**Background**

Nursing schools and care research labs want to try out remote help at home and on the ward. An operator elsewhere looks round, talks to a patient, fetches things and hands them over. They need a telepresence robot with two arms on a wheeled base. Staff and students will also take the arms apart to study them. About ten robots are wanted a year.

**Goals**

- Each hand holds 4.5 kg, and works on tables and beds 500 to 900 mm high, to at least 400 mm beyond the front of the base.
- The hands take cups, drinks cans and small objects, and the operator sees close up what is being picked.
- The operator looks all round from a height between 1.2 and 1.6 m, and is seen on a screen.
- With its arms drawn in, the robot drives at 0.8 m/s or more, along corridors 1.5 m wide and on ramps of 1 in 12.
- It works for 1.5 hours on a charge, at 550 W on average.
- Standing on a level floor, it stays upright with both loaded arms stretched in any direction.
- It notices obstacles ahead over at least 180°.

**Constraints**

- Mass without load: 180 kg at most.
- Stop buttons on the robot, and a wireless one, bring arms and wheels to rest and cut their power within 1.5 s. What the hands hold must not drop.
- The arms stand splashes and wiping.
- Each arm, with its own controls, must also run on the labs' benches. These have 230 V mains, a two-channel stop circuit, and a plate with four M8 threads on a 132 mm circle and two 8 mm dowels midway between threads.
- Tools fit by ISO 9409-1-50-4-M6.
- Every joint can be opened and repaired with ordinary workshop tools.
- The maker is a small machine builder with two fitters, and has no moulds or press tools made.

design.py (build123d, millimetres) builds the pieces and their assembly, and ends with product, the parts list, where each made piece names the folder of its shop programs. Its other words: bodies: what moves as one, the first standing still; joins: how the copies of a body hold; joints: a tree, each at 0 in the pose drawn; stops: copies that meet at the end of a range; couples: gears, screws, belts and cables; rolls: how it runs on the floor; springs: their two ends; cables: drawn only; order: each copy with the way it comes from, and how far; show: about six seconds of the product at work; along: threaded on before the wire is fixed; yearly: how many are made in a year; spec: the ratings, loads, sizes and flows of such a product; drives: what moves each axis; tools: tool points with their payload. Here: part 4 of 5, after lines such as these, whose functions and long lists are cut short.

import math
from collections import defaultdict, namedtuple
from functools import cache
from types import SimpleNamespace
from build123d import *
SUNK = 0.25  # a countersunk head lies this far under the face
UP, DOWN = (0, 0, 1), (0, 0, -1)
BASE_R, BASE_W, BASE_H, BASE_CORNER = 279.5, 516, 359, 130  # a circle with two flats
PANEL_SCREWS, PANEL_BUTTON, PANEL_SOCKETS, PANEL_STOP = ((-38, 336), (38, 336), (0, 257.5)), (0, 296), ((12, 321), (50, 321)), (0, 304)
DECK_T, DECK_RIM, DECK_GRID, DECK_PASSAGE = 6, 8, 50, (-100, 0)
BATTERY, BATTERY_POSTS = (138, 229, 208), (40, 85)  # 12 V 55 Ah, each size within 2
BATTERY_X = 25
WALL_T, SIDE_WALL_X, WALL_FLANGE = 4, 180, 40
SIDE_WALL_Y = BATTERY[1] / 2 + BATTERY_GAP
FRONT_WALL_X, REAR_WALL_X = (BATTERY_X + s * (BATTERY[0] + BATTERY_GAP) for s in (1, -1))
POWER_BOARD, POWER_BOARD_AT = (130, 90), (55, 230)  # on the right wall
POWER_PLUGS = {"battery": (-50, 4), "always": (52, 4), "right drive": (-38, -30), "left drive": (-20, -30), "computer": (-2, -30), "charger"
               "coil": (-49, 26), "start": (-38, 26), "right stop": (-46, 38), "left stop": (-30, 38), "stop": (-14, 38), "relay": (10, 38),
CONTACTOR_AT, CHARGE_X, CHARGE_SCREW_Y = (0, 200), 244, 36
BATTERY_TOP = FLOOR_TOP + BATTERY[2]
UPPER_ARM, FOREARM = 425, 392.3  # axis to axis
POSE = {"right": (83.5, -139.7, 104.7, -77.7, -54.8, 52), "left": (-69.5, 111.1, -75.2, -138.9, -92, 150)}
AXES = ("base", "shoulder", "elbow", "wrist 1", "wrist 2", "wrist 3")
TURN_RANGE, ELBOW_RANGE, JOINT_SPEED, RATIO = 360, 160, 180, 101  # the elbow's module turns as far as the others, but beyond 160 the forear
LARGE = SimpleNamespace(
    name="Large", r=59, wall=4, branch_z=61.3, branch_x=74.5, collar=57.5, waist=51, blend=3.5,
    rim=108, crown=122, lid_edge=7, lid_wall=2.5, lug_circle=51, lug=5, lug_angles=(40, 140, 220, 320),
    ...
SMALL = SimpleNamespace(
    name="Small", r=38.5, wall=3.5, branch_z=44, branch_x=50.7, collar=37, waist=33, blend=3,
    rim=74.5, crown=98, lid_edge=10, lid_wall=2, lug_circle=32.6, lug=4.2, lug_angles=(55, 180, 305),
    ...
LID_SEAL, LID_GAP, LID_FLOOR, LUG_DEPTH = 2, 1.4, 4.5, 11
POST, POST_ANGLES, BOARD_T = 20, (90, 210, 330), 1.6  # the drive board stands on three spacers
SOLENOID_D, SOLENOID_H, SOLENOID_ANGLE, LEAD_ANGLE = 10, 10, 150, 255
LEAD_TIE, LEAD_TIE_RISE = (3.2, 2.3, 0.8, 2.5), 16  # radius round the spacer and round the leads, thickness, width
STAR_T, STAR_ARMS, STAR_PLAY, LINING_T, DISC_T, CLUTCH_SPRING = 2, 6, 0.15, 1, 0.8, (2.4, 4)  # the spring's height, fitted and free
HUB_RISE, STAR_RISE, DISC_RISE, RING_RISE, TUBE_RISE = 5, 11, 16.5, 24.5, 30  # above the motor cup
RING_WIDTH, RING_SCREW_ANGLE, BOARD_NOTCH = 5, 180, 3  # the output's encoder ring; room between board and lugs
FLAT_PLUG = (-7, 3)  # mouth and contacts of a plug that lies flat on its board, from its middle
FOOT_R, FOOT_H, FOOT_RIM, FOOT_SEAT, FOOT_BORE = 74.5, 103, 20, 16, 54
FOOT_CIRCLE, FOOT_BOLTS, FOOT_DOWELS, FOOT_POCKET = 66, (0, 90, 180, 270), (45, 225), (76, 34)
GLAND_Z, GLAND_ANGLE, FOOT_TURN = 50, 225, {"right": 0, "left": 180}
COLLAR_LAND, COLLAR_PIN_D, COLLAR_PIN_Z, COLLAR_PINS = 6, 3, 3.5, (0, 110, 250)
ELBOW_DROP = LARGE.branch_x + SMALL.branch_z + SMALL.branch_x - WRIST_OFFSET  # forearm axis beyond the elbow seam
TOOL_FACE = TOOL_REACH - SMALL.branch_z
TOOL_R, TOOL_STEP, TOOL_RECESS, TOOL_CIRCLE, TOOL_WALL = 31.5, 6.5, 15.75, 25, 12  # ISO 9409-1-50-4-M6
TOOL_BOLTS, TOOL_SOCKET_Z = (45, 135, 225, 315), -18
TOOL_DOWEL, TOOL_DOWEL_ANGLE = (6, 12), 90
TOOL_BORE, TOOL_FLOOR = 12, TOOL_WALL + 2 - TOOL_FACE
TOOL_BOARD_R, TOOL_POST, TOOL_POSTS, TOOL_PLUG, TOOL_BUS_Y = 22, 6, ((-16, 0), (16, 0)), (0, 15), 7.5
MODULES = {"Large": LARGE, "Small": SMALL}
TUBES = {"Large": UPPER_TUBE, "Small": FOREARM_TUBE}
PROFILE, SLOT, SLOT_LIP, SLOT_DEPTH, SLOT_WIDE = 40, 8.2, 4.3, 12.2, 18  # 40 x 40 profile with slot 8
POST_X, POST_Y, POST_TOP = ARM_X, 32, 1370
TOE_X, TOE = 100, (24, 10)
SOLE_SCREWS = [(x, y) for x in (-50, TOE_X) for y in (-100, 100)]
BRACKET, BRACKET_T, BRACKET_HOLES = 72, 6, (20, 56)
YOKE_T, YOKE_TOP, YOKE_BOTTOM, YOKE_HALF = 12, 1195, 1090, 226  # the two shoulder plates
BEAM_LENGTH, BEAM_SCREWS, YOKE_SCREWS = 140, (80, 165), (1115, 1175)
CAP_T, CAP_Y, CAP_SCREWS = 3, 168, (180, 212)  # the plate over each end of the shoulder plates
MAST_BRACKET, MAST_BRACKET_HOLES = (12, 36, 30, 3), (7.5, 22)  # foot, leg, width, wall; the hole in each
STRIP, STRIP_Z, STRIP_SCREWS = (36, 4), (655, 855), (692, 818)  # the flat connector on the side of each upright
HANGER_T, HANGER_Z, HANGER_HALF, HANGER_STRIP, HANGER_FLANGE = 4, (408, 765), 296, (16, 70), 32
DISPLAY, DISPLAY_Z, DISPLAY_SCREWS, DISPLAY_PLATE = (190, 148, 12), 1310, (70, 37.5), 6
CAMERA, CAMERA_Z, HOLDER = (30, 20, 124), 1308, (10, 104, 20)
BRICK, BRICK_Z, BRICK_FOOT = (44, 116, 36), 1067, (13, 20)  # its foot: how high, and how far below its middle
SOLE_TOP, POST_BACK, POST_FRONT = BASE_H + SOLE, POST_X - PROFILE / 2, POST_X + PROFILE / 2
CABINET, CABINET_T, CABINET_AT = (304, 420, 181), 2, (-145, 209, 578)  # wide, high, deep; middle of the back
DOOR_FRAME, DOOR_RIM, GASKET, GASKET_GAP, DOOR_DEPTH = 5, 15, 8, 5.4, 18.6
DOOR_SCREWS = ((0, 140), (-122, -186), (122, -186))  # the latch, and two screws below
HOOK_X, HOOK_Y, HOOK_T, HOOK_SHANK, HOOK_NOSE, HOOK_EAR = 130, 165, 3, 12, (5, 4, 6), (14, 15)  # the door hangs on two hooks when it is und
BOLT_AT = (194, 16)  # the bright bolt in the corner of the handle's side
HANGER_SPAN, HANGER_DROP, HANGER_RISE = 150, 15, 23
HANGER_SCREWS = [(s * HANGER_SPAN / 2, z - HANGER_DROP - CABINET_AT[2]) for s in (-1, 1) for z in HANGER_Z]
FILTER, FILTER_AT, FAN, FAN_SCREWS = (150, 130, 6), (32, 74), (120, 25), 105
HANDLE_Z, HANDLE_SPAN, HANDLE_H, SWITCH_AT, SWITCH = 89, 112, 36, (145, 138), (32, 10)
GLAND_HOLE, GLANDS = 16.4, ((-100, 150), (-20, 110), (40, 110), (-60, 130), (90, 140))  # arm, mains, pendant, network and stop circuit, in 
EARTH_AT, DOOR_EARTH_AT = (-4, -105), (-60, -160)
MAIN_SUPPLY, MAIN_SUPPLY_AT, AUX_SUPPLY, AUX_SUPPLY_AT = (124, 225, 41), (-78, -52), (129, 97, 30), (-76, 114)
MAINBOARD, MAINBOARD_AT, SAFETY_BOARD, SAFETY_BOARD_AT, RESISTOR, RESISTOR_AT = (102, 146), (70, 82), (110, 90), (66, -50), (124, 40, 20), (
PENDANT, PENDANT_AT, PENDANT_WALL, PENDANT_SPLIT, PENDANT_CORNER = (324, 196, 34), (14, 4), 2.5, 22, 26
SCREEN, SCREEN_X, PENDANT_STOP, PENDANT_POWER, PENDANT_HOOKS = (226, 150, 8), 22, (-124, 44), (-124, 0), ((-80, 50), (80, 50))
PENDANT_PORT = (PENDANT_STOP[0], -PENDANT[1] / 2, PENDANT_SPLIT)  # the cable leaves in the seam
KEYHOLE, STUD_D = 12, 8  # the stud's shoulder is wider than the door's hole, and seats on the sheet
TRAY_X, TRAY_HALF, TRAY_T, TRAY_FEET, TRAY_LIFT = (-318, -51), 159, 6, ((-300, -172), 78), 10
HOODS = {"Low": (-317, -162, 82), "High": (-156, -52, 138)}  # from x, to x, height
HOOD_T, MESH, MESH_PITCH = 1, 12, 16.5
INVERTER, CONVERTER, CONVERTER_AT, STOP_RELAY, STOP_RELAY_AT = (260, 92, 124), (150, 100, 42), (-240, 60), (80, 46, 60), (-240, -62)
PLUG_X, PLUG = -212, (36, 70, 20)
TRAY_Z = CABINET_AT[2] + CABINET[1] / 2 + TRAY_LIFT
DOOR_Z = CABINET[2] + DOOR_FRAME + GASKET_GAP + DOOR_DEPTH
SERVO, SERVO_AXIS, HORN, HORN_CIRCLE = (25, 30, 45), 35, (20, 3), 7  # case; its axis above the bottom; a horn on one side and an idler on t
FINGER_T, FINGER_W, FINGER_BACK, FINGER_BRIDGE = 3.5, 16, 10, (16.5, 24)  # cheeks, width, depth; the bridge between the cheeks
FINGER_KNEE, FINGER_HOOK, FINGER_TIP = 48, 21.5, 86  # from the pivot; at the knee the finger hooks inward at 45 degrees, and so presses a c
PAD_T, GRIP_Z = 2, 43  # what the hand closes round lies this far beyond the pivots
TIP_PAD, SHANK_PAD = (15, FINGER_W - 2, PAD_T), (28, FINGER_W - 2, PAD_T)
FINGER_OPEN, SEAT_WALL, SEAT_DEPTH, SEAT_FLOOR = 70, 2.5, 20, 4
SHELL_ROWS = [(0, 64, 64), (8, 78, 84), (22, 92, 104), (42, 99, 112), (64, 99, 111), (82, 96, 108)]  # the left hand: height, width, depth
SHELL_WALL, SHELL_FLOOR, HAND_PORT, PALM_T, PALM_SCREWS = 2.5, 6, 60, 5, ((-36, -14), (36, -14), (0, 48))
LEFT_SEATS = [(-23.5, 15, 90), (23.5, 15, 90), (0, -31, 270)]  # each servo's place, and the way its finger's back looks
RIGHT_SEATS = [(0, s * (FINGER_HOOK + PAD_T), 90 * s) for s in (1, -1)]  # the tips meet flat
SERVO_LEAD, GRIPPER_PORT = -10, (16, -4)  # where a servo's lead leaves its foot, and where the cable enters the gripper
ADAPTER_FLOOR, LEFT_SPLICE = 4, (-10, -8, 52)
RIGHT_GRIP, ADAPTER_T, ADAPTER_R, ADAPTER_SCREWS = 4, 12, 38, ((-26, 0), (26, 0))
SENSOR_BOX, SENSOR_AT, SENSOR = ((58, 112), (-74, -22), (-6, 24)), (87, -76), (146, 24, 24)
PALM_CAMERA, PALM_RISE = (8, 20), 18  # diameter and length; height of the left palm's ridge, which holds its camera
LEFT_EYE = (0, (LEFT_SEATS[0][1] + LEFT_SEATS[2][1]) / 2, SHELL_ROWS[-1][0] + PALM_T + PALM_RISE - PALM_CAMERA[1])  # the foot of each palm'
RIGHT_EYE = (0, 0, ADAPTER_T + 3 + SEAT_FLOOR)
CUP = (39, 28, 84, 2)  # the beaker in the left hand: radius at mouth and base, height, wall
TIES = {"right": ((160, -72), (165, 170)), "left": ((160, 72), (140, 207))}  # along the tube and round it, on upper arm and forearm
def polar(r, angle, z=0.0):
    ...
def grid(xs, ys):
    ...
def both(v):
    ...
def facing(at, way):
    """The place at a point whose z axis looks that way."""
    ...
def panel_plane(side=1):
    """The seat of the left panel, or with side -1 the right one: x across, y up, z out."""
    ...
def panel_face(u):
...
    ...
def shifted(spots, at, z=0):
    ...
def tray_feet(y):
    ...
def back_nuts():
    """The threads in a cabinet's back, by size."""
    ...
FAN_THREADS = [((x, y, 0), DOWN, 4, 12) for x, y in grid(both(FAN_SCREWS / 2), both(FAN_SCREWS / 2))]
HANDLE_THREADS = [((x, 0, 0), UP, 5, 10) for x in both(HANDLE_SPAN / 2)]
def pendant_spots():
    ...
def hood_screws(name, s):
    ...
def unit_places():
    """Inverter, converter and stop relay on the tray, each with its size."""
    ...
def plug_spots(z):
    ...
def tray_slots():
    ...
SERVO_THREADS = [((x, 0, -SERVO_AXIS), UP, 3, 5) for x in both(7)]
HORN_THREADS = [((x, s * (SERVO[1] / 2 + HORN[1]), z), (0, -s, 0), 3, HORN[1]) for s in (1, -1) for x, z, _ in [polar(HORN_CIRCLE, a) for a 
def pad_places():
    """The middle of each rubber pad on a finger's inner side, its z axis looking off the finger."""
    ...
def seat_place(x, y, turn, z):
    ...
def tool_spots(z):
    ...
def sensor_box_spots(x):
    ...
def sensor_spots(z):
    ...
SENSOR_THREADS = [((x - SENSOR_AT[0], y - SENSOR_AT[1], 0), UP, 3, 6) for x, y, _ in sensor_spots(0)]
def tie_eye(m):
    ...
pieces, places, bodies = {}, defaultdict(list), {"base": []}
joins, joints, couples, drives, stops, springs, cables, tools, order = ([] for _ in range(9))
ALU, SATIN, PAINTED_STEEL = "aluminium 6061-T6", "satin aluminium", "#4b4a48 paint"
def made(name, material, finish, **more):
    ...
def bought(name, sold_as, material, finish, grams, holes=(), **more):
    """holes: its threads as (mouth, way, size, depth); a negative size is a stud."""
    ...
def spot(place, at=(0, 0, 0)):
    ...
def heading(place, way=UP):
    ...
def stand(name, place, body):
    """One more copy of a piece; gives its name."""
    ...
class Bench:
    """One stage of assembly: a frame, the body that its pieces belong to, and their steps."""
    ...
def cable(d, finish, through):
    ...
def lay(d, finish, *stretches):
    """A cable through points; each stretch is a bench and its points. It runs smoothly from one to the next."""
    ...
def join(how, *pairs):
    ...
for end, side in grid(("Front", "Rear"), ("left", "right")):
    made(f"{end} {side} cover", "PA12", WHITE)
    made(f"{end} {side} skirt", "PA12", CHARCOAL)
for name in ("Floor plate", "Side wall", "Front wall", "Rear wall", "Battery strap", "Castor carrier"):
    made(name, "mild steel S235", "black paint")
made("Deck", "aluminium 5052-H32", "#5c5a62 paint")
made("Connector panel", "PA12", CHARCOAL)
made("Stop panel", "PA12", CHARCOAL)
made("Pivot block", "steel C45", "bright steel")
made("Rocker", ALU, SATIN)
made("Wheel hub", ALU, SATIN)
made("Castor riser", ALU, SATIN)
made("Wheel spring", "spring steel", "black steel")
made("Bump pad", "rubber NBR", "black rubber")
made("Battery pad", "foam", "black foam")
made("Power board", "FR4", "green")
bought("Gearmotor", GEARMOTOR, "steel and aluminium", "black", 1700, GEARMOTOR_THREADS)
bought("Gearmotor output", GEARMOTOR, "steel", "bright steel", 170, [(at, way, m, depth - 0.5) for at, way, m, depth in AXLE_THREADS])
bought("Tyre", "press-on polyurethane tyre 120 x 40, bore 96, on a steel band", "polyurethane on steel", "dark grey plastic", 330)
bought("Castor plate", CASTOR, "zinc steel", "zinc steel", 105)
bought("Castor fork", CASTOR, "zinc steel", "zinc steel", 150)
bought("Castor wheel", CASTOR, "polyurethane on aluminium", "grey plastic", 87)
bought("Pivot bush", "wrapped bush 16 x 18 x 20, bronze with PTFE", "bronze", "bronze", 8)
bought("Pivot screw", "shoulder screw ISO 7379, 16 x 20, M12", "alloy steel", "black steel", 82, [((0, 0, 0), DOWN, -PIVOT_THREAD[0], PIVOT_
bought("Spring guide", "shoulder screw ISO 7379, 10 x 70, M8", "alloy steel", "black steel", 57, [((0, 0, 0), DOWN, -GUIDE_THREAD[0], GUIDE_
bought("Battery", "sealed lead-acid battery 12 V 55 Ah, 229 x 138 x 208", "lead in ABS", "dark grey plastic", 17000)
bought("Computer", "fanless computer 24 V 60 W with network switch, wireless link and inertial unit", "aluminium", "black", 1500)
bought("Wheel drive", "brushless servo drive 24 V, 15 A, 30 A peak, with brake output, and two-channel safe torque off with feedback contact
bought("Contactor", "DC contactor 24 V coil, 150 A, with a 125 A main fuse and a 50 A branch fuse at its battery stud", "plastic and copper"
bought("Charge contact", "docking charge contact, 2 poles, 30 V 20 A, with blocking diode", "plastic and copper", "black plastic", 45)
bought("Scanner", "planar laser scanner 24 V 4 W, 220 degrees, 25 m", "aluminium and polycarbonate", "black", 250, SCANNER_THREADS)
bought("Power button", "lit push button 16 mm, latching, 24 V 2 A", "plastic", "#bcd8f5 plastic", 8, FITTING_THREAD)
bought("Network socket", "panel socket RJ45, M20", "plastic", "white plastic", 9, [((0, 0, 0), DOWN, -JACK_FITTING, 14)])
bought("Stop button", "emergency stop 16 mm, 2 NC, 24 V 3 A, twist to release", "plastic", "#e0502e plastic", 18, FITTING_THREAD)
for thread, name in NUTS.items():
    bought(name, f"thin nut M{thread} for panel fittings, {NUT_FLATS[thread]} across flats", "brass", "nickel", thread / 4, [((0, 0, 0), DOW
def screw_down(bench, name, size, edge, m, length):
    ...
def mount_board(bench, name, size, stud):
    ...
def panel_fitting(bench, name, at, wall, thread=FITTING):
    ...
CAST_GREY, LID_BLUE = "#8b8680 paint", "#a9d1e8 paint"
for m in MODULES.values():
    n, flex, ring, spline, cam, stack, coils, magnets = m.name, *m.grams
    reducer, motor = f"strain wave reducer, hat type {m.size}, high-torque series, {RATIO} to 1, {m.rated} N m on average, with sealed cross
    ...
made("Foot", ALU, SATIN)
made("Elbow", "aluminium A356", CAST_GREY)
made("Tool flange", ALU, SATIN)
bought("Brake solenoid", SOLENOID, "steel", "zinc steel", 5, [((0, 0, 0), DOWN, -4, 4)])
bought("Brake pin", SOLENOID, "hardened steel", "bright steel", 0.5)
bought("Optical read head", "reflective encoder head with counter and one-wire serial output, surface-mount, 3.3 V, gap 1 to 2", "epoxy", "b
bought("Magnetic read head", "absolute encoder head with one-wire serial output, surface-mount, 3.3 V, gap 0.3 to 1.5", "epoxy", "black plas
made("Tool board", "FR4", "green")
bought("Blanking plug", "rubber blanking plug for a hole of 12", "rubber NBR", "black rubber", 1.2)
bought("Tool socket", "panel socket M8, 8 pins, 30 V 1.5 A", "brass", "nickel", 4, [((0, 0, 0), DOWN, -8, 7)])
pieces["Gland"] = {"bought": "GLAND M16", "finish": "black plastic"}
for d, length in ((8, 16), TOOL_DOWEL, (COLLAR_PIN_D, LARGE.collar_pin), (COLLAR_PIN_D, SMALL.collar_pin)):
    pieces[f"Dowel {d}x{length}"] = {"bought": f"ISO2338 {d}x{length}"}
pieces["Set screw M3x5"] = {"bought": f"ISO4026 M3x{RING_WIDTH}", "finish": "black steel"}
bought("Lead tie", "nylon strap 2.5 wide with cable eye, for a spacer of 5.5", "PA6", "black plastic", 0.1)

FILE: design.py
def build_joint(m, frame, title, turn, case, output):
    """A joint module, built aside: the housing on the body case, the output flange turned by turn on the body output."""
    n, rotor, bench = m.name, title + " rotor", Bench(frame, case)
    far, back, rings = m.crown + 10, m.back[1], [(f"{n} bearing outer", case), (f"{n} bearing inner", rotor)]
    housing = bench.put(f"{n} housing")
    cup = bench.put(f"{n} motor cup", DOWN, far)
    bench.put(f"{n} wave spring", DOWN, far, Pos(0, 0, m.rear_z + m.seat[2]))
    stator, _ = bench.unit([(f"{n} stator", None), (f"{n} windings", None)], DOWN, far)
    spindle = bench.aside(body=rotor)
    shaft, magnets = spindle.put(f"{n} motor shaft"), spindle.put(f"{n} rotor")
    _, front = spindle.unit(rings, DOWN, 45, Pos(0, 0, m.front_z))
    _, rear = spindle.unit(rings, UP, 45, Pos(0, 0, m.rear_z))
    bench.fit(title + " spindle", spindle, DOWN, far)
    bench.put(f"{n} adapter plate", DOWN, 50)
    turned_output = bench.at(Rot(0, 0, turn), output)
    flex, _, cam = bench.unit([(f"{n} flexspline", None), (f"{n} output bearing", None), (f"{n} wave generator", rotor)], DOWN, 50)
    spline = stand(f"{n} circular spline", turned_output.frame, output)
    bench.steps[-1]["put"].append(spline)
    bench.screws("Cap", m.screw, m.gear_screw, gear_spots(m, m.race_z[0]), DOWN)  # drawn tight while the shaft turns, which centres the motor on the reducer
    bench.unit([("Brake solenoid", None), ("Brake pin", None)], place=Pos(solenoid_spot(m)))
    clutch, slip = bench.aside(Pos(0, 0, back), rotor), title + " brake star"
    hub = clutch.put(f"{n} brake hub")
    pilot, _ = clutch.unit([(f"{n} pilot outer", rotor), (f"{n} pilot inner", output)], UP, 10, Pos(0, 0, DISC_RISE - m.pilot[2]))
    disc = clutch.put(f"{n} code disc", travel=10)
    clutch.put(f"{n} friction ring", DOWN, 15, Pos(0, 0, STAR_RISE + STAR_T))
    star = clutch.put(f"{n} brake star", DOWN, 15, Pos(0, 0, STAR_RISE), slip)
    spring = clutch.put(f"{n} clutch spring", DOWN, 15, Pos(0, 0, STAR_RISE - CLUTCH_SPRING[0]))
    clutch.put(f"{n} circlip", DOWN, 15, Pos(0, 0, circlip_rise(m)))
    clutch.hinge(slip, rotor, slip, holds_by=[spring, star])
    bench.fit(title + " clutch", clutch)  # pressed on while the shaft's nose stands on an anvil
    out = turned_output.aside()
    flange, tube = out.put(f"{n} output flange"), out.put(f"{n} output shaft", DOWN, far)
    lip = out.put(f"{n} shaft seal", UP, far, Pos(0, 0, m.web[1] - m.seal[2]))
    bench.fit(title + " output", out, DOWN, far)
    turned_output.screws("Cap", m.screw, m.output_screw, output_spots(m, m.web[0]), DOWN)
    _, post, _ = bench.standoffs(3, POST, 4, post_spots(m, back))
    join("tie", (bench.in_place("Lead tie", "tied", Rot(0, 0, POST_ANGLES[1]) * Pos(m.post_circle, 0, back + LEAD_TIE_RISE)), post))
    card = bench.aside(Pos(0, 0, back + POST))
    board = card.put(f"{n} drive board")
    optical = card.put("Optical read head", DOWN, 10, Pos(read_heads(m)[0], 0, -2))
    magnetic = card.put("Magnetic read head", UP, 10, Pos(read_heads(m)[1], 0, BOARD_T))
    bench.fit(title + " board", card)
    bench.screws("Button", 3, 6, post_spots(m, back + POST + BOARD_T))
    ring = bench.put(f"{n} encoder ring", place=Pos(0, 0, back), body=output)
    key = polar(1, RING_SCREW_ANGLE)  # the module's zero is taught to its board once this screw is tight
    bench.put("Set screw M3x5", key, RING_WIDTH + 1, Pos(0, 0, back) * facing(ring_threads(m)[0][0], key), output)
    seal = bench.at(rim(m)).put(f"{n} lid seal", travel=20)
    join("glue", (stator, cup), (magnets, shaft), (tube, flange), (disc, hub), (seal, housing))
    join("press", (cam, shaft), (front, shaft), (rear, shaft), (hub, shaft), (pilot, hub), (lip, flange))
    join("solder", (optical, board), (magnetic, board))
    bench.hinge(rotor, case, rotor)
    wire_joint(m, bench)
    return SimpleNamespace(m=m, bench=bench, title=title, case=case, output=output, motor=[stator, magnets], cam=cam, flex=flex, spline=spline)


def wire_joint(m, bench):
    """The leads of motor and brake pass under the star, are tied behind a spacer, and come over the board's edge to their plugs."""
    back, top, angle, eye = m.back[1], m.back[1] + POST + BOARD_T, POST_ANGLES[1], m.post_circle + sum(LEAD_TIE[:3])
    (x, y), (u, v) = m.plugs["motor"], m.plugs["brake"]
    ends = {"Large": [((x - 28, y + 4, top + 13), (1, -1, 0)), ((x - 12, y - 15, top + 6), (1, -0.3, -0.3)), *[((x, y + dy, top + 3), (0, 1, 0)) for dy in FLAT_PLUG]],
            "Small": [((x - 12, y + 1, top + 15), (1, -0.2, 0)), ((x, y, top + 6), DOWN)]}
    cable(m.wire + 0.5, "copper", bench.via((polar(m.stator[0] + 3, LEAD_ANGLE, m.stack[1] + m.coil), UP), (polar(m.star + 5, LEAD_ANGLE - 20, back + 4), polar(1, angle - 30, 0.2)),
                                            (polar(eye, angle + 1, back + LEAD_TIE_RISE), UP), (polar(eye, angle + 1, top), UP), *ends[m.name]))
    cable(1.2, "yellow plastic", bench.via((polar(m.star + 4, SOLENOID_ANGLE, back + 4), polar(1, SOLENOID_ANGLE + 45)), (polar(eye, angle - 20, back + 5), polar(1, angle + 70)),
                                           (polar(eye, angle - 2, back + LEAD_TIE_RISE), UP), (polar(eye, angle - 2, top + 5), UP), ((u, v, top + 4), DOWN)))


def close_joint(j):
    """The lid goes on when the arm is joined and its leads are plugged in."""
    lid = Bench(j.bench.frame * rim(j.m), j.case, order)
    lid.put(f"{j.m.name} lid", travel=30, place=rim(j.m).inverse())
    lid.screws("Button", 3, 10, lug_spots(j.m, LID_FLOOR))


def drive_joint(j, angle, limit, case_moves):
    """The axis of a module, its rotor's gearing and its drive; angle is how far it stands from the arm's zero."""
    on, moves = (j.output, j.case) if case_moves else (j.case, j.output)
    j.bench.hinge(j.title, on, moves, range=[round(-limit - angle, 1), round(limit - angle, 1)])
    couples.append({"follows": j.title + " rotor", "drive": j.title, "ratio": -RATIO if case_moves else RATIO, "between": [j.cam, j.flex if case_moves else j.spline], "unit": True})
    # Rated: the reducer's limit for the average torque; motor x ratio x 0.78 is 110 and 24. Peak: the drive board's current limit, 15 A and 4 A for seconds.
    drives.append({"joint": j.title, "by": j.motor, "rated": j.m.rated, "peak": j.m.peak, "speed": JOINT_SPEED, "brake": True})


def close_seam(m, seam):
    """The ring of screws that holds a spigot in its socket, and the rubber ring over them."""
    for a in seam_angles(m):
        seam.screws("Sunk", m.screw, m.seam_screw, [polar(m.collar - SUNK, a, -m.setback)], polar(1, a))
    seam.in_place(f"{m.name} flat ring", "opened")


def build_tube(m, frame, body):
    bench = Bench(frame, body)
    tube = bench.put(f"{m.name} tube")
    for end in map(bench.at, collar_places(m)):
        collar = end.put(f"{m.name} collar", DOWN, 30)
        join("glue", (collar, tube))
        for a in COLLAR_PINS:
            place = facing(polar(m.collar - 2 * SUNK, a, collar_pin_z(m)), polar(-1, a))
            join("press", (end.put(f"Dowel {COLLAR_PIN_D}x{m.collar_pin}", polar(1, a), m.collar_pin + 2, place), collar))
    return bench


def arm_frames(side):
    """The mounting face, the six joints' output seams, the elbow piece and the tool flange."""
    q, s = POSE[side], 1 if side == "left" else -1
    mount = mount_frame(s)
    j1 = mount * Pos(0, 0, FOOT_H) * Rot(0, 0, q[0])
    j2 = j1 * branch(LARGE) * Rot(0, 0, q[1])
    j3 = j2 * Pos(UPPER_ARM, 0, 0) * Rot(0, 0, 180)
    elbow = j3 * Rot(0, 0, 180 + q[2])
    j4 = elbow * Pos(FOREARM, 0, SMALL.branch_z - ELBOW_DROP) * Rot(0, 180, 0)
    j5 = j4 * Rot(0, 0, q[3]) * branch(SMALL).inverse()
    j6 = j5 * Rot(0, 0, q[4]) * branch(SMALL).inverse()
    return mount, (j1, j2, j3, j4, j5, j6), elbow, j6 * Rot(0, 0, q[5])


def wire_end(m, plug, k):
    """Where a wire leaves a drive board's plug, and its way; k is its place in the row of three, -1 for the bus, which has plugs of its own."""
    x, y = m.plugs[plug if k >= 0 else "feed bus" if plug == "feed" else "onward bus"]
    top = m.back[1] + POST + BOARD_T
    if k >= 0 and m is LARGE and plug != "wrists":  # these lie flat
        return [((x + (2 * k - 1) * m.wire, y + dy, top + 3), (0, -1, 0)) for dy in FLAT_PLUG[::-1]]
    return [((x, y + (k >= 0) * (k - 0.5) * m.wire, top + 5), UP)]


def through_shaft(j, k, plug="onward"):
    """A wire's way from a joint's board down its hollow shaft, which its plug passes."""
    m, top, y = j.m, j.m.back[1] + TUBE_RISE, k * j.m.wire
    end = wire_end(m, plug, k)
    u, v, _ = end[-1][0]
    return (j.bench.via(*end, ((u / 2, (y + min(v, 7)) / 2, top + 3 * m.wire), (-u, y - min(v, 7), 0)), ((0, y, top - 1), DOWN))
            + j.bench.at(Location(), j.output).via(((0, y, m.web[0] - 2), DOWN)))


def through_branch(j, k):
    """A wire's way in by the branch, past the motor cup and over the edge of the board."""
    m, y, top = j.m, k * j.m.wire, j.m.back[1] + POST
    gap, end = m.cup + 4, [(at, -Vector(way)) for at, way in wire_end(m, "feed", k)[::-1]]
    _, v, _ = end[0][0]
    return j.bench.via(((gap + 3.5 * m.wire, y, m.branch_z + 1), (-1, 0, 0.3)), ((gap, y, m.branch_z + 4 * m.wire + 2), UP), ((gap, y, top + 6), UP),
                       ((gap - 3 * m.wire, (y + min(v, 7)) / 2, top + 6 + 3 * m.wire), (-1, 0, 0)), *end)


def backward(points):
    return [[body, at, [-v for v in way]] for body, at, way in reversed(points)]


def build_arm(side, plate):
    mount, frames, elbow_frame, tool_frame = arm_frames(side)
    links = ["base"] + [f"{side} {link}" for link in ("shoulder link", "upper arm", "forearm", "wrist 1 link", "wrist 2 link", "hand")]
    q, arm, js = POSE[side], Bench(mount, "base", order), []
    for k, frame in enumerate(frames):  # the first two housings turn about their outputs; the others turn their outputs
        turn, case, output = (FOOT_TURN[side] * (k == 0) - q[k], links[k + 1], links[k]) if k < 2 else (q[k] + 180 * (k == 2), links[k], links[k + 1])
        js.append(build_joint(LARGE if k < 3 else SMALL, frame, f"{side} {AXES[k]}", turn, case, output))
        drive_joint(js[k], q[k], ELBOW_RANGE if k == 2 else TURN_RANGE, k < 2)
    join("press", *[(dowel, plate) for dowel in arm.many("Dowel 8x16", [Pos(polar(FOOT_CIRCLE, a, -8)) for a in FOOT_DOWELS], travel=12)])
    foot = arm.at(Rot(0, 0, FOOT_TURN[side]))
    foot.put("Foot", travel=20)
    arm.screws("Cap", 8, 25, [polar(FOOT_CIRCLE, a, FOOT_SEAT) for a in FOOT_BOLTS])
    gland = foot.at(facing(*gland_seat()))
    gland.put("Gland", travel=12)

    def seam(frame, k):
        return Bench(frame, links[k], order)

    for k, at in enumerate((seam(foot.frame * Pos(0, 0, FOOT_H), 0), seam(frames[0] * branch(LARGE), 1))):
        at.put("Large slide ring", travel=10)
        at.fit(js[k].title, js[k].bench, UP, 20)
        close_seam(LARGE, at)
    at = seam(frames[1] * branch(LARGE), 2)
    at.fit(f"{side} upper tube", build_tube(LARGE, at.frame, links[2]), UP, 20)
    close_seam(LARGE, at)
    at = seam(frames[2] * branch(LARGE), 2)
    at.fit(js[2].title, js[2].bench, DOWN, 20)
    close_seam(LARGE, at)
    at = seam(elbow_frame, 3)
    at.put("Large slide ring", DOWN, 20)
    at.put("Elbow", DOWN, 20)
    close_seam(LARGE, at)
    at = seam(elbow_frame * elbow_seam(), 3)
    at.fit(f"{side} forearm tube", build_tube(SMALL, at.frame, links[3]), UP, 20)
    close_seam(SMALL, at)
    for k in (3, 4, 5):
        at = seam(frames[k] * branch(SMALL), k)
        if k > 3:
            at.put("Small slide ring", DOWN, 20)
        at.fit(js[k].title, js[k].bench, DOWN, 20)
        close_seam(SMALL, at)
    at = seam(tool_frame, 6)
    at.put("Small slide ring", DOWN, 20)
    end, card = at.aside(), TOOL_FLOOR + TOOL_POST
    flange = end.put("Tool flange")
    join("press", (end.put("Blanking plug", DOWN, 15, Pos(0, 0, 6 - TOOL_FACE)), flange))
    end.standoffs(3, TOOL_POST, 4, [(x, y, TOOL_FLOOR) for x, y in TOOL_POSTS])
    end.put("Tool board", travel=20, place=Pos(0, 0, card))
    end.screws("Button", 3, 5, [(x, y, card + BOARD_T) for x, y in TOOL_POSTS])
    at.fit(f"{side} tool end", end, DOWN, 20)
    lay(3, "grey plastic", (at, (*TOOL_PLUG, card + 5), (0, TOOL_PLUG[1] + 5, card + 8), (0, TOOL_BOARD_R + 3, card + 4), (0, SMALL.collar - 7, TOOL_SOCKET_Z)))
    close_seam(SMALL, at)
    at.put("Tool socket", (0, 1, 0), 10, facing(polar(SMALL.collar, 90, TOOL_SOCKET_Z), (0, 1, 0)))
    for k, colour in ((-1, "grey plastic"), (0, "red plastic"), (1, "black plastic")):  # the bus, 48 V and its return, from board to board
        y = k * LARGE.wire
        cable(LARGE.wire, colour, gland.via(((y, 0, -4), DOWN)) + foot.via(((0, y, FOOT_H - 28), UP)) + backward(through_shaft(js[0], k)))
        cable(LARGE.wire, colour, backward(through_branch(js[0], k)) + backward(through_shaft(js[1], k)))
        cable(LARGE.wire, colour, backward(through_branch(js[1], k)) + through_branch(js[2], k))
        cable(SMALL.wire, colour, through_shaft(js[2], k, "wrists") + seam(elbow_frame, 3).via(((50, y, -ELBOW_DROP), (1, 0, 0))) + through_branch(js[3], k))
        for n in (3, 4):
            cable(SMALL.wire, colour, through_shaft(js[n], k) + through_branch(js[n + 1], k))
        cable(SMALL.wire, colour, through_shaft(js[5], k) + at.via(((0, TOOL_BUS_Y if k < 0 else (k - 0.5) * SMALL.wire, card + 5), DOWN)))
    for j in js:
        close_joint(j)
    face = at.at(Pos(0, 0, -TOOL_FACE) * Rot(0, 180, 0))
    join("press", (face.put("Dowel 6x12", travel=10, place=Pos(polar(TOOL_CIRCLE, TOOL_DOWEL_ANGLE, -TOOL_DOWEL[1] / 2))), flange))
    tubes = [f"{m.name} tube-{len(places[m.name + ' tube'])}" for m in (LARGE, SMALL)]
    return SimpleNamespace(face=face, gland=gland, joints=js, tubes=tubes, upper=seam(frames[1] * branch(LARGE), 2), fore=seam(elbow_frame * elbow_seam(), 3))


# ---------------------------------------------------------------- Torso
for name in ("Upright", "Shoulder beam"):
    made(name, "aluminium 6063-T6", SATIN)
for name in ("Foot plate", "Toe bar", "Shoulder plate", "Shoulder cap", "Side strip", "Arm mount", "Power tray", "Display plate"):
    made(name, ALU, SATIN)
for name in ("Cabinet", "Door"):
    made(name, "steel DC01", PAINTED_STEEL)
made("Door frame", "mild steel S235", PAINTED_STEEL)
made("Door hook", "mild steel S235", PAINTED_STEEL)
made("Mast bracket", "aluminium 6063-T6", "black")
for name in HOODS:
    made(f"{name} hood", "aluminium 5052-H32", "bright aluminium")
made("Cabinet hanger", "mild steel S235", "black paint")
made("Camera holder", "PA12", "black plastic")
made("Door gasket", "foam", "black foam")
made("Filter grille", "PA12", "#55565c plastic")
made("Pendant back", "PA12", "#8f8c88 paint")
made("Pendant front", "PA12", LID_BLUE)
made("Safety board", "FR4", "green")
bought("Slot nut", "T-slot nut for profile, slot 8, M6, steel", "mild steel", "zinc steel", 11, [((0, 0, 1.2), DOWN, 6, 7.6)])
pieces["Nut M6"] = {"bought": "ISO4032 M6", "finish": "zinc steel"}
bought("Angle bracket", "inside corner bracket 72 x 72 x 38, 4 holes, for profile 40", "aluminium", SATIN, 82)
bought("Gusset", "corner gusset 42 x 42 x 38 for profile 40", "aluminium", SATIN, 58)
bought("Display", "8 inch display 12 V 6 W", "plastic and glass", "black plastic", 380, DISPLAY_THREADS)
bought("Camera", "all-round camera, USB 5 V 3 W", "plastic", "black plastic", 90, [((0, 0, 0), UP, 6, 7)])
bought("Tool supply", "hub for the hands: 12 V 15 A out, USB, network and servo bus", "plastic", "black plastic", 330)
bought("Main supply", "enclosed power supply 230 V to 48 V 600 W, 12.5 A, shuts down on overload, 225 x 124 x 41", "aluminium", "aluminium", 1100, [((x, y, 0), UP, 4, 5) for x, y in supply_spots()[0]])
bought("Logic supply", "enclosed power supply 230 V to 12 V 100 W, 8.5 A, 129 x 97 x 30", "aluminium", "aluminium", 340, [((x, y, 0), UP, 3, 5) for x, y in supply_spots()[1]])
bought("Mainboard", "single-board computer 3.5 inch, 12 V 25 W, with memory and flash card", "FR4 and aluminium", "green", 230)
bought("Brake resistor", "braking resistor 6.8 ohm 100 W with its chopper", "aluminium", "gold", 170)
bought("Fan", "axial fan 120 x 120 x 25, 12 V 3.6 W, with filter mat and threaded corners", "plastic", "black plastic", 150, FAN_THREADS)
bought("Handle", "bow handle 112, M5", "polyamide", "black plastic", 48, HANDLE_THREADS)
bought("Mains switch", "rocker switch with breaker, 2 poles, 250 V 10 A, snap-in", "plastic", "black plastic", 12)
bought("Door latch", "screw latch M5 with a slotted head", "zinc", "black", 14, [((0, 0, 0), DOWN, -5, 10)])
bought("Earth stud", "weld stud M4 x 10 with toothed washer and nut, for ring lugs", "mild steel", "copper", 2)
bought("Touch screen", "10.4 inch touch screen with controller, 12 V 7 W", "glass and steel", "#8fb2cf glass", 560)
bought("Pendant stud", "keyhole stud, shoulder 8 x 3, M4 x 4", "alloy steel", "black steel", 7, [((0, 0, 0), DOWN, -4, 4)])
bought("Inverter", "sine inverter 24 V to 230 V, 1600 W, with low-battery cut-off and insulation monitor", "aluminium", "aluminium", 3400)
bought("Converter", "DC converter 24 V to 12 V, 200 W, with input fuse", "aluminium", "aluminium", 700)
bought("Stop relay", "safety relay 24 V: three two-channel stop inputs, wireless stop and reset, feedback inputs, two safe outputs delayed by 1 s", "plastic", "light grey plastic", 210)
bought("Power plug", "battery connector, 2 poles, 50 A", "polycarbonate", "#1d2f86 plastic", 55)


def slot_screws(bench, kind, length, seats, out, part, along=UP, travel=1000):
    """Slides a nut into the slot behind each seat; gives the call that puts the screws in. part is what lies between head and profile."""
    nuts = [Plane(Vector(seat) - Vector(out) * (part + SLOT_LIP), along, out).location for seat in seats]
    for nut in sorted(nuts, key=lambda nut: nut.position.dot(Vector(along))):
        bench.put("Slot nut", along, travel, nut)
    return lambda: bench.screws(kind, 6, length, seats, out, "zinc steel")


def build_column():
    """The uprights on their foot plate, with shoulders and mast; gives the two arm mounts."""
    column, back, front = Bench(Location(), "base"), (-1, 0, 0), (1, 0, 0)
    column.put("Foot plate")
    column.many("Upright", [Pos(POST_X, y, SOLE_TOP) for y in both(POST_Y)], travel=20)
    column.screws("Sunk", 8, 30, [(POST_X, y, BASE_H + SUNK) for y in both(POST_Y)], DOWN)
    for name, spots, holes in (("Angle bracket", bracket_places(), BRACKET_HOLES), ("Gusset", gusset_places(), [28])):
        for place in spots:
            tighten = slot_screws(column, "Button", 16, [spot(place, (BRACKET_T, 0, z)) for z in holes], heading(place, front), BRACKET_T)
            column.put(name, place=place)
            column.screws("Button", 6, 16, [spot(place, (x, 0, BRACKET_T)) for x in holes])
            tighten()
    for s in (1, -1):
        side = POST_Y + PROFILE / 2
        tighten = slot_screws(column, "Button", 14, [(POST_X, s * (side + STRIP[1]), z) for z in STRIP_SCREWS], (0, s, 0), STRIP[1])
        column.put("Side strip", (0, s, 0), 10, Pos(POST_X, s * side, 0) * Rot(0, 0, 90 - 90 * s))
        tighten()
    for z in HANGER_Z:
        tighten = slot_screws(column, "Button", 14, [(POST_BACK - HANGER_T, y, z + HANGER_RISE) for y in both(POST_Y)], back, HANGER_T)
        hanger = column.put("Cabinet hanger", back, 20, Pos(0, 0, z))
        tighten()
        column.clinch(6, [(CABINET_AT[0] + HANGER_T, y + dy, z - HANGER_DROP) for y, dy in grid(both(CABINET_AT[1]), both(HANGER_SPAN / 2))], front, hanger)
        column.grommets("Hanger", [Pos(DECK_PASSAGE[0] + 10, 0, z + HANGER_T)])
    tighten_supply = slot_screws(column, "Button", 14, [(POST_BACK - 3, y, BRICK_Z - BRICK_FOOT[1]) for y in both(POST_Y)], back, 3)
    beams, tighten = [], []
    for out, x in ((back, POST_BACK - YOKE_T), (front, POST_FRONT + YOKE_T)):
        tighten.append(slot_screws(column, "Button", 22, [(x, y, z) for y, z in yoke_spots()[:4]], out, YOKE_T))
    column.put("Shoulder plate", back, 20, Pos(POST_BACK - YOKE_T / 2, 0, 0) * Rot(0, 0, 180))
    tighten[0]()
    for s in (1, -1):
        beam = column.aside()
        beam.put("Shoulder beam", place=Plane((POST_X, s * (POST_Y + PROFILE / 2), YOKE_TOP - PROFILE / 2), front, (0, s, 0)).location)
        seats = [[(x, s * y, YOKE_TOP - PROFILE / 2) for y in BEAM_SCREWS] for x in (POST_BACK - YOKE_T, POST_FRONT + YOKE_T)]
        for out, row in zip((back, front), seats):
            slot_screws(beam, "Button", 22, row, out, YOKE_T, (0, s, 0), BEAM_LENGTH)
        column.fit(f"shoulder beam {len(beams) + 1}", beam, front, 50)
        column.screws("Button", 6, 22, seats[0], back)
        beams.append(seats[1])
    column.put("Shoulder plate", front, 20, Pos(POST_FRONT + YOKE_T / 2, 0, 0))
    tighten[1]()
    column.screws("Button", 6, 22, sum(beams, []), front)
    for turn in (0, 180):
        top = column.at(Pos(POST_X, 0, YOKE_TOP) * Rot(0, 0, turn))
        top.put("Shoulder cap", travel=10)
        top.screws("Cap", 5, 12, cap_spots(CAP_T))
        (x, z), wall = MAST_BRACKET_HOLES, MAST_BRACKET[3]
        tighten = slot_screws(top, "Button", 14, [(PROFILE / 2 + wall, y, z) for y in both(POST_Y)], front, wall)
        top.many("Mast bracket", [Pos(PROFILE / 2, y, 0) for y in both(POST_Y)], front, 20)
        top.screws("Button", 4, 12, [(PROFILE / 2 + x, y, wall) for y in both(POST_Y)])
        tighten()
    column.put("Tool supply", back, 20, Plane((POST_BACK, 0, BRICK_Z), (0, -1, 0), back).location)
    tighten_supply()
    mounts = {}
    for side, s in (("right", -1), ("left", 1)):
        face = column.at(mount_frame(s))
        mounts[side] = face.put("Arm mount", travel=20)
        face.screws("Cap", 6, 25, mount_spots())
    screen = column.at(Plane((POST_FRONT, 0, DISPLAY_Z), (0, 1, 0), front).location)
    tighten = slot_screws(column, "Sunk", 16, [(POST_FRONT + DISPLAY_PLATE - SUNK, y, DISPLAY_Z) for y in both(POST_Y)], front, DISPLAY_PLATE - SUNK)
    screen.put("Display plate", travel=20)
    tighten()
    screen.put("Display", travel=20, place=Pos(0, 0, DISPLAY_PLATE))
    screen.screws("Button", 4, 10, [at for at, *_ in DISPLAY_THREADS], DOWN)
    holder, middle = column.aside(Pos(POST_BACK, 0, CAMERA_Z)), PROFILE / 2
    holder.put("Camera holder")
    holder.put("Camera", place=Pos(middle, 0, 0))
    holder.screws("Button", 6, 14, [(middle, 0, -8)], DOWN)
    tighten = slot_screws(column, "Button", 20, [(POST_BACK - HOLDER[0], y, CAMERA_Z + 2) for y in both(POST_Y)], back, HOLDER[0])
    column.fit("camera", holder, back, 50)
    tighten()
    deck = Bench(Location(), "base", order)
    deck.fit("column", column, UP, 20)
    deck.put("Toe bar", place=Pos(TOE_X, 0, SOLE_TOP))
    deck.screws("Cap", 6, 18, [(x, y, SOLE_TOP) for x, y in SOLE_SCREWS if x != TOE_X])
    deck.screws("Cap", 6, 28, [(x, y, SOLE_TOP + TOE[1]) for x, y in SOLE_SCREWS if x == TOE_X])
    return mounts


def cabinet_frame(s):
    return Plane((CABINET_AT[0], s * CABINET_AT[1], CABINET_AT[2]), (0, -1, 0), (-1, 0, 0)).location


def build_cabinet(side, s):
    (w, h, d), t, box = CABINET, CABINET_T, Bench(cabinet_frame(s), "base")
    shell = box.put("Cabinet")
    frame = box.put("Door frame", travel=10, place=Pos(0, 0, d))
    join("weld", (frame, shell), (box.put("Earth stud", travel=d, place=Pos(*EARTH_AT, t)), shell))
    for m, spots in back_nuts().items():
        box.clinch(m, [(x, y, 0) for x, y in spots], DOWN, shell)
    box.clinch(4, tray_feet(h / 2 - t), (0, -1, 0), shell)
    top = box.at(Plane((FILTER_AT[0], h / 2, FILTER_AT[1]), (1, 0, 0), (0, 1, 0)).location)
    top.thread_in([stand("Fan", top.frame * Pos(0, 0, -t), "base")], (0, 0, -h / 3), (0, -d, 0))
    top.put("Filter grille", travel=10)
    top.screws("Button", 4, 12, [(x, y, 3) for (x, y, _), *_ in FAN_THREADS])
    for name, at, spots, m in zip(("Main supply", "Logic supply"), (MAIN_SUPPLY_AT, AUX_SUPPLY_AT), supply_spots(), (4, 3)):
        box.thread_in([stand(name, box.frame * Pos(*at, t), "base")], (0, 0, 50), (12, -40 * (m == 3), 0), (0, 0, d))
        box.screws("Button", m, 6, shifted(spots, at), DOWN)
    mount_board(box.at(Pos(*MAINBOARD_AT, t)), "Mainboard", MAINBOARD, 4)
    mount_board(box.at(Pos(*SAFETY_BOARD_AT, t)), "Safety board", SAFETY_BOARD, 4)
    screw_down(box.at(Pos(*RESISTOR_AT, t)), "Brake resistor", RESISTOR, 5, 4, 6)
    wall = box.at(Plane((w / 2, 0, 0), (0, 1, 0), (1, 0, 0)).location)
    wall.put("Handle", travel=10, place=Pos(0, HANDLE_Z, 0))
    inside = wall.aside()
    wall.thread_in(inside.screws("Button", 5, 10, [(x, HANDLE_Z, -t) for x in both(HANDLE_SPAN / 2)], DOWN), (0, 0, -30), (0, d, 0))
    join("press", (wall.put("Mains switch", travel=25, place=Pos(*SWITCH_AT, 0)), shell))
    wall.screws("Button", 6, 10, wall.washers([(*BOLT_AT, 0)]), UP, "zinc steel")
    wall.thread_in([inside.put("Nut M6", place=facing((*BOLT_AT, -t), DOWN))], (0, 0, -30), (-40, 40, 0), (0, d, 0))
    for x, z in GLANDS:
        panel_fitting(box.at(facing((x, -h / 2, z), (0, -1, 0))), "Gland", (0, 0, 0), t)
    hung = Bench(box.frame, "base", order)
    hung.fit(f"{side} cabinet", box, UP, 20)
    hung.screws("Button", 6, 10, [(x, y, t) for x, y in HANGER_SCREWS])
    hung.standoffs(5, round(GASKET_GAP + DOOR_DEPTH - t), 5, [(x, y, d + DOOR_FRAME) for x, y in DOOR_SCREWS])
    join("glue", (hung.put("Door gasket", travel=30, place=Pos(0, 0, d + DOOR_FRAME)), frame))
    leaf = hung.aside(Pos(0, 0, DOOR_Z))
    sheet = leaf.put("Door", place=Rot(0, 180, 0))
    join("weld", (leaf.put("Earth stud", DOWN, 20, facing((*DOOR_EARTH_AT, -t), DOWN)), sheet))
    leaf.clinch(4, [(PENDANT_AT[0] + x, PENDANT_AT[1] + y, -t) for x, y in PENDANT_HOOKS], DOWN, sheet)
    hooks = leaf.many("Door hook", [Pos(x, HOOK_Y, -t) * Rot(0, 90, 0) for x in both(HOOK_X)], DOWN, 20)
    join("weld", *grid(hooks, [sheet]))
    order.append({"group": f"{side} door", "steps": leaf.steps})
    hung.thread_in([f"@{side} door"], (0, 0, HOOK_NOSE[1] - 1), (0, HOOK_NOSE[0] + 1, 0), (0, 0, 40))
    hung.put("Door latch", travel=12, place=Pos(*DOOR_SCREWS[0], DOOR_Z))
    hung.screws("Button", 5, 10, [(x, y, DOOR_Z) for x, y in DOOR_SCREWS[1:]])
    door = hung.at(Pos(*PENDANT_AT, DOOR_Z))
    door.many("Pendant stud", [Pos(x, y, 0) for x, y in PENDANT_HOOKS], travel=6)
    pendant = door.aside(body=f"{side} pendant")
    front = pendant.put("Pendant front")
    join("glue", (pendant.put("Touch screen", DOWN, 20, Pos(SCREEN_X, 0, PENDANT[2] - PENDANT_WALL)), front))
    for name, at in (("Stop button", PENDANT_STOP), ("Power button", PENDANT_POWER)):
        panel_fitting(pendant, name, (*at, PENDANT[2]), PENDANT_WALL)
    inlet = (PENDANT_PORT[0], PENDANT_PORT[1] + 14, PENDANT_PORT[2])
    for way in (((-144, -30, 12), (-144, 15, 9), (*PENDANT_STOP, PENDANT[2] - 20)), ((PENDANT_STOP[0], -30, 9), (*PENDANT_POWER, PENDANT[2] - 22)), ((-95, -55, 12), (-40, -30, 10), (SCREEN_X - 30, -20, PENDANT[2] - PENDANT_WALL - SCREEN[2] - 6))):
        lay(4, "grey rubber", (pendant, inlet, *way))
    pendant.grommets("Pendant", [facing(PENDANT_PORT, (0, -1, 0))], DOWN)  # it grips the cable
    pendant.put("Pendant back", DOWN, 20)
    pendant.screws("Tapping", 2.9, 9.5, [(x, y, PENDANT_SPLIT - 3) for x, y in pendant_spots()], DOWN)
    order.append({"group": f"{side} pendant", "steps": pendant.steps})
    door.thread_in([f"@{side} pendant"], (0, KEYHOLE, 0), (0, 0, 20))
    joints.append({"name": pendant.body, "type": "slide", "on": "base", "moves": pendant.body, "at": spot(door.frame), "axis": list(UP), "range": [0, KEYHOLE + 1], "lifts_off": True})
    return hung


def build_power_units():
    bench, top = Bench(Location(), "base", order), TRAY_Z + TRAY_T
    feet = grid(TRAY_FEET[0], both(TRAY_FEET[1]))
    bench.standoffs(4, TRAY_LIFT, 4, [(x, y, TRAY_Z - TRAY_LIFT) for x, y in feet])
    bench.put("Power tray", travel=20)
    bench.screws("Button", 4, 12, [(x, y, top) for x, y in feet])
    bench.grommets("Tray", [Pos(0, 0, top) * slot for slot in tray_slots()])
    for name, place, size in unit_places():
        screw_down(bench.at(place), name, size, 5, 4, 6)
    bench.put("Power plug", place=Pos(PLUG_X, -TRAY_HALF, top))
    bench.screws("Cap", 4, 25, plug_spots(top + PLUG[2]))
    for name, (x0, x1, high) in HOODS.items():
        bench.put(f"{name} hood", travel=high - 20, place=Pos((x0 + x1) / 2, 0, top + high) * Rot(180, 0, 0))
        for s in (1, -1):
            bench.screws("Button", 3, 6, [(x, y + s * HOOD_T, z) for x, y, z in hood_screws(name, s)], (0, s, 0))

# ---------------------------------------------------------------- Hands
made("Hand shell", "PA12", "black plastic")
made("Hand palm", "PA12", "#3f8f68 paint")
made("Finger", "PA12", "black plastic")
made("Finger pad", "rubber NBR", "black rubber")
made("Shank pad", "rubber NBR", "black rubber")
made("Tool adapter", "PA12", "#f2a230 paint")
made("Gripper body", "PA12", "black plastic")
made("Sensor box", "PA12", "#3c3c3e plastic")
SMART_SERVO = "smart servo 12 V, 25 x 45 x 36, steel gears, 1.5 N m at 1.4 A, 4.9 N m stall, with idler, bus and position sensor"
bought("Servo", SMART_SERVO, "aluminium and steel", "black", 68, SERVO_THREADS)
bought("Servo horn", SMART_SERVO, "aluminium", "black", 7, HORN_THREADS)
bought("Depth camera", "depth camera, USB 5 V 3 W, 146 x 24 x 24", "aluminium and glass", "black", 130, SENSOR_THREADS)
bought("Palm camera", "sealed USB camera head 8 x 20 with lights, 5 V 1 W, sharp from 30 mm", "aluminium and glass", "black", 3)
bought("Beaker", "plastic beaker 0.3 l", "PP", "#d42a26 plastic", 36, prop=True)


def build_fingers(palm, side, seats, z, angles, closing, splice):
    """A servo in each seat, with its finger; angles say how far each stands open. The leads join the hand's cable at the splice."""
    for k, (seat, angle) in enumerate(zip(seats, angles)):
        title, pivot = f"{side} finger {k + 1}", palm.at(seat_place(*seat, z + SERVO_AXIS))
        servo = pivot.aside()
        case, swing = servo.put("Servo"), servo.at(Rot(0, angle, 0), title)
        horn = stand("Servo horn", swing.frame, title)
        servo.steps[-1]["put"].append(horn)
        finger = swing.put("Finger", travel=25)
        for s in (1, -1):
            swing.screws("Button", 3, 6, [(x, y + s * FINGER_T, z) for (x, y, z), *_ in HORN_THREADS if y * s > 0], (0, s, 0))
        join("glue", *[(swing.put(name, heading(place), 5, place), finger) for name, place in pad_places()])
        pivot.fit(title, servo, UP, SEAT_DEPTH + 2)
        pivot.screws("Button", 3, 8, [(x, y, z - SEAT_FLOOR) for (x, y, z), *_ in SERVO_THREADS], DOWN)
        pivot.hinge(title, palm.body, title, axis=(0, 1, 0), range=[-closing - angle, FINGER_OPEN - angle])
        drives.append({"joint": title, "by": [case, horn], "rated": 1.5, "peak": 4.9, "speed": 400, "brake": False})
        lay(2.8, "black plastic", (pivot, *[(x, SERVO_LEAD, -SERVO_AXIS - deep) for x, deep in ((0, 0), (0, 2), (-0.5, SEAT_FLOOR + 0.4), (-4, SEAT_FLOOR + 1.4))]), (palm, splice))


def build_eye(palm, holder, foot, *way):
    """The camera in a palm; its lead joins the hand's cable."""
    join("glue", (palm.put("Palm camera", travel=PALM_CAMERA[1] + 2, place=Pos(foot)), holder))
    lay(2, "black plastic", (palm, foot, *way))


def grip(face, flange, y, seat_z):
    """The tool point, in the middle of the grip. At rated torque the tips pinch with 20 N; round a can of 66 the pads press with 75 N in all, and hold 45 N at a friction of 0.6."""
    tools.append({"on": flange, "at": spot(face.frame, (0, y, seat_z + SERVO_AXIS + GRIP_Z)), "payload_kg": 4.5})


def build_left_hand(face):
    top = SHELL_ROWS[-1][0]
    face.put("Hand shell", travel=10)
    face.screws("Cap", 6, 14, face.washers(tool_spots(SHELL_FLOOR)))
    face.grommets("Hand", [facing((-SHELL_ROWS[4][1] / 2 - 0.2, 0, HAND_PORT), (-1, 0, 0))], (-1, 0, 0))  # it grips the cable
    palm = face.aside()
    build_eye(palm, palm.put("Hand palm"), LEFT_EYE, (0, LEFT_EYE[1], LEFT_EYE[2] - 5), (-3, LEFT_EYE[1], LEFT_EYE[2] - 19), LEFT_SPLICE)
    build_fingers(palm, "left", LEFT_SEATS, top + PALM_T - SEAT_DEPTH, (0, 0, 0), 12, LEFT_SPLICE)
    face.fit("left palm", palm, UP, 20)
    face.screws("Tapping", 2.9, 13, [(x, y, top + PALM_T) for x, y in PALM_SCREWS])
    crown = LEFT_SEATS[0][1] - FINGER_HOOK - PAD_T  # the two fingers' pads; the beaker's rim lies between them and the thumb's
    middle = crown - math.sqrt(CUP[0] ** 2 - (LEFT_SEATS[1][0] - FINGER_W / 2 + 1) ** 2)
    face.put("Beaker", travel=30, place=Pos(0, middle, top + PALM_T - SEAT_DEPTH + SERVO_AXIS + FINGER_TIP - 1 - TIP_PAD[0]), body="beaker")
    joints.append({"name": "beaker", "type": "slide", "on": face.body, "moves": "beaker", "at": spot(face.frame), "axis": heading(face.frame), "range": [0, 40], "loose": True})  # only the three fingers' pinch holds it
    grip(face, "Tool flange-2", (LEFT_SEATS[0][1] + LEFT_SEATS[2][1]) / 2, top + PALM_T - SEAT_DEPTH)


def build_right_hand(face):
    face.put("Tool adapter", travel=10)
    face.screws("Cap", 6, 12, face.washers(tool_spots(ADAPTER_FLOOR)))
    body = face.aside()
    build_eye(body, body.put("Gripper body"), RIGHT_EYE, *[(x, 0, RIGHT_EYE[2] - deep) for x, deep in ((0, 2), (0.5, SEAT_FLOOR + 0.4), (4, SEAT_FLOOR + 1.4))], (*GRIPPER_PORT, ADAPTER_T + 1.6))
    build_fingers(body, "right", RIGHT_SEATS, ADAPTER_T + 3 + SEAT_FLOOR, (RIGHT_GRIP, RIGHT_GRIP), 0, (*GRIPPER_PORT, ADAPTER_T + 1.6))
    face.fit("right gripper", body, UP, 20)
    face.screws("Tapping", 4.2, 16, [(x, y, ADAPTER_T + 3 + SEAT_FLOOR) for x, y in ADAPTER_SCREWS])
    (x0, _), _, (z0, z1) = SENSOR_BOX
    face.put("Sensor box", (1, 0, 0), 20)
    face.screws("Tapping", 4.2, 13, sensor_box_spots(x0 + 4), (1, 0, 0))
    face.put("Depth camera", travel=20, place=Pos(*SENSOR_AT, z1))
    face.screws("Cap", 3, 35, sensor_spots(z0), DOWN)
    grip(face, "Tool flange-1", 0, ADAPTER_T + 3 + SEAT_FLOOR)


# ---------------------------------------------------------------- Wiring
BLACK, RED, GREY, BLUE = "black rubber", "red rubber", "grey rubber", "#27409a plastic"
for m in MODULES.values():
    bought(f"{m.name} tie", f"nylon strap with cable eye for a tube of {TUBES[m.name][0]}", "PA6", "black plastic", 2)


def hank(middle, half_width, half_height, turns, pitch, first=90):
    """Spare cable, hung up in loops that lie across x."""
    x, y, z = middle
    return [(x + pitch * k / 6, y + u * (half_width + 3 * (k // 6)), z + v * (half_height - 7 * (k // 6)))
            for k in range(round(6 * turns) + 1) for u, v, _ in [polar(1, first + 60 * k)]]


def tie_on(arm, side):
    """Puts the ties on an arm; gives the way through each eye."""
    eyes = []
    for m, bench, tube, (z, angle) in zip((LARGE, SMALL), (arm.upper, arm.fore), arm.tubes, TIES[side]):
        join("tie", (bench.in_place(f"{m.name} tie", "tied", Pos(0, 0, z) * Rot(0, 0, angle)), tube))
        eyes.append([polar(tie_eye(m), angle, z + dz) for dz in (-16, 0, 16)])
    return eyes


EARTH = "green plastic"


def from_computer(k):
    """A network cable's way from the computer to below the deck's passage; k is its place in the row of three."""
    return [(-18, 139, 300 + 5 * k), (-50, 142, 305 + 4 * k), (-68, 121, 324 + 4 * k), (-70 + 8 * k, 60, 344), (DECK_PASSAGE[0] + 8, 10 + 5 * k, 335)]


def wire_base():
    base, top = Bench(Location(), "base"), BATTERY_TOP + 8
    rear, post = (BATTERY_X + dx for dx in both(BATTERY[0] / 2 + BATTERY_POSTS[0]))
    y, board, stud = BATTERY_POSTS[1], -SIDE_WALL_Y - WALL_T - 8 - BOARD_T, REAR_WALL_X - WALL_T - 72
    plug = lambda name, dx=0: [(POWER_BOARD_AT[0] + POWER_PLUGS[name][0] + dx, y, POWER_BOARD_AT[1] + POWER_PLUGS[name][1]) for y in (board - 18, board)]
    over = lambda dx: [(95 + dx, -148, 310), (95 + dx, -121, 326), (dx, -20, 346), (dx - 95, 121, 326), (dx - 95, 148, 310)]
    left, right = (base.at(panel_plane(s).location) for s in (1, -1))
    lay(10, BLACK, (base, (post, y, top), (post - 20, y - 8, top + 12), (BATTERY_X, y - 16, top + 12), (rear + 20, y - 8, top + 12), (rear, y, top)))
    lay(10, RED, (base, (rear, -y, top), (rear - 14, 10 - y, top + 19), (-148, -60, 336), (-205, -22, 260), (stud - 14, -13, 215), (stud, -13, 200)))
    lay(7, RED, (base, (stud, 13, 200), (stud - 12, 4, 180), (-200, -95, 215), (-184, -142, 250), (-40, -156, 250), *plug("battery", -3.6)))
    lay(7, BLACK, (base, (post, -y, top), (post - 6, -99, top + 7), (123, -113, 325), (123, -126, 324), (120, -150, 305), (50, -172, 245), *plug("battery", 3.6)))
    lay(7, RED, (base, (stud, -13, 200), (stud - 10, -30, 196), (-200, -105, 232), (-184, -146, 262), (-40, -170, 262), (80, -172, 240), *plug("always")))
    lay(4, GREY, (base, (stud + 30, -26, 200), (-194, -100, 196), (-180, -152, 242), (-40, -162, 262), *plug("coil")))
    lay(7, GREY, (base, (CHARGE_X - 8, 0, 122), (205, -25, 124), (192, -125, 140), (140, -155, 180), *plug("charger")))
    lay(6, GREY, (base, (-70, -140, 205), (-30, -150, 203), *plug("right drive")))
    lay(6, GREY, (base, *plug("left drive")[::-1], (74, -160, 260), *over(-14), (-110, 138, 260), (-110, 136, 232)))
    lay(4, GREY, (base, *plug("right stop")[::-1], (-60, -152, 266), (-96, -138, 252), (-96, -136, 232)))  # to the drives' safe torque off
    lay(4, GREY, (base, *plug("left stop")[::-1], *over(-21), (-124, 138, 260), (-124, 136, 232)))
    lay(5, GREY, (base, *plug("computer")[::-1], (106, -160, 260), *over(14), (-45, 145, 296), (-18, 145, 290)))
    lay(4, GREY, (base, *plug("stop")[::-1], *over(0)), (left, (PANEL_STOP[0], PANEL_STOP[1], -18), (*PANEL_STOP, panel_face(0) - 20)))
    lay(4, BLUE, (base, (128, 149, 262), (186, 130, 256), (200, 62, 240), (200, 30, 236)))
    lay(3, BLUE, (base, (-18, 145, 215), (-45, 143, 212), (-70, 138, 210)))
    lay(3, BLUE, (base, (-150, 138, 200), (-188, 130, 190), (-204, 60, 160), (-204, -60, 160), (-188, -130, 190), (-150, -138, 200)))  # the bus, on to the right drive
    lay(3, GREY, (base, *plug("link")[::-1], (104, -156, 285), *over(7), (-45, 152, 290), (-18, 152, 282)))
    behind = lambda u, z: (right, (u, z, panel_face(u) - 20), (u, z - 8, -14))
    lay(4, GREY, behind(*PANEL_BUTTON), (base, (-20, -158, 285), *plug("start")))
    for k, socket in enumerate(PANEL_SOCKETS):
        lay(4, BLUE, behind(*socket), (base, (-172, -146, 300 - 6 * k), (-206, -80, 296 - 6 * k), (-208, 60, 296 - 6 * k), (-184, 140, 280 - 6 * k), (-60, 146, 272 - 6 * k), (-18, 145, 270 - 6 * k)))
    u, z = PANEL_SOCKETS[1]
    lay(11, "white plastic", (right, (u, z, panel_face(u) + 3), (u, z - 1, panel_face(u) + 22)))  # the plug's boot
    lay(6, "white plastic", (right, (u, z, panel_face(u) - 12), (u, z - 1, panel_face(u) + 22), (u, z - 12, panel_face(u) + 40)), (base, (-137, -330, 212), (-231, -420, 100), (-330, -500, 4)))
    x, inverter, tray = DECK_PASSAGE[0], sum(HOODS["High"][:2]) / 2, TRAY_Z + TRAY_T
    for s, finish, start in ((-1, RED, [(stud, 13, 200), (stud - 14, 13, 222), (-205, 5, 305), (-160, -5, 331), (-122, -7, 332)]), (1, BLACK, [(post, -y, top), (post - 12, 12 - y, top + 13), (20, -30, 331), (-74, 7, 330)])):
        slot = inverter + 10 * s
        lay(8, finish, (base, *start, (x + 3 * s, 7 * s, 352), (x + 6 + 3 * s, 7 * s, 430), (x + 6 + 3 * s, 7 * s, 762), (x + 5 + 3 * s, 5 * s, 778), (slot, -30, 786), (slot, -120, 778), (slot, -143, 791), (slot, -144, 806), (slot, -143, 835), (slot, 10 - INVERTER[0] / 2, 852)))
    low, high = (-231.25, 57.75), (-137, 57.75)  # meshes of the two hoods
    # The converter's feed, from the inverter's terminals.
    lay(11, BLACK, (base, (*low, tray + CONVERTER[2]), (*low, 880), (*low, 925), (-210, low[1], 966), (-160, low[1], 974), (*high, 950), (*high, tray + INVERTER[2])))
    for d, finish, name, dy, start in ((6, BLACK, "tether", -3, [(PLUG_X, 32 - TRAY_HALF, tray + 10), (PLUG_X + 8, -105, tray + 12), (-180, -72, tray + 20)]),
                                       (6, GREY, "relay", 4, [(-215, -39, tray + 30), (-196, -30, tray + 26)])):
        lay(d, finish, (base, *start, (-179, dy - 38, tray + 4), (-179, dy - 36, tray - 12), (-180, dy - 10, 700), (-176, dy - 4, 395), (-152, dy - 2, 370), (-128, dy - 2, 370), (x - 12, dy - 2, 354),
                        (-130, dy - 8, 340), (-170, dy - 30, 340), (-208, -85, 305 + 2 * dy), (-184, -144, 280 + 2 * dy), (-40, -163, 272 + 2 * dy), *plug(name)))
    lay(7, BLACK, (base, (-191, 20, tray + 24), (-181, 14, tray + 26), (-178, -6, tray + 22), (-179, -18, tray + 4), (-177, -18, tray - 12), (-150, 18, 782), (-55, 32, 786), (-32, 24, 812), (-31, 12, 880), (-31, 10, BRICK_Z - BRICK[1] / 2)))
    lay(4, BLUE, (base, *from_computer(0), (x + 12, 0, 352), (x + 18, 0, 430), (x + 20, 0, 765), (-62, 0, 786), (-33, 0, 812), (-31, 0, 880), (-31, 0, BRICK_Z - BRICK[1] / 2)))
    lay(20, BLACK, (base, (-296, 0, TRAY_Z), (-300, 0, 600), (-330, -4, 420), (-374, -90, 345), (-376, -215, 310), (-349, -350, 158), (-330, -470, 12)))  # a spare lead in its sleeve, tied under the tray and not plugged in
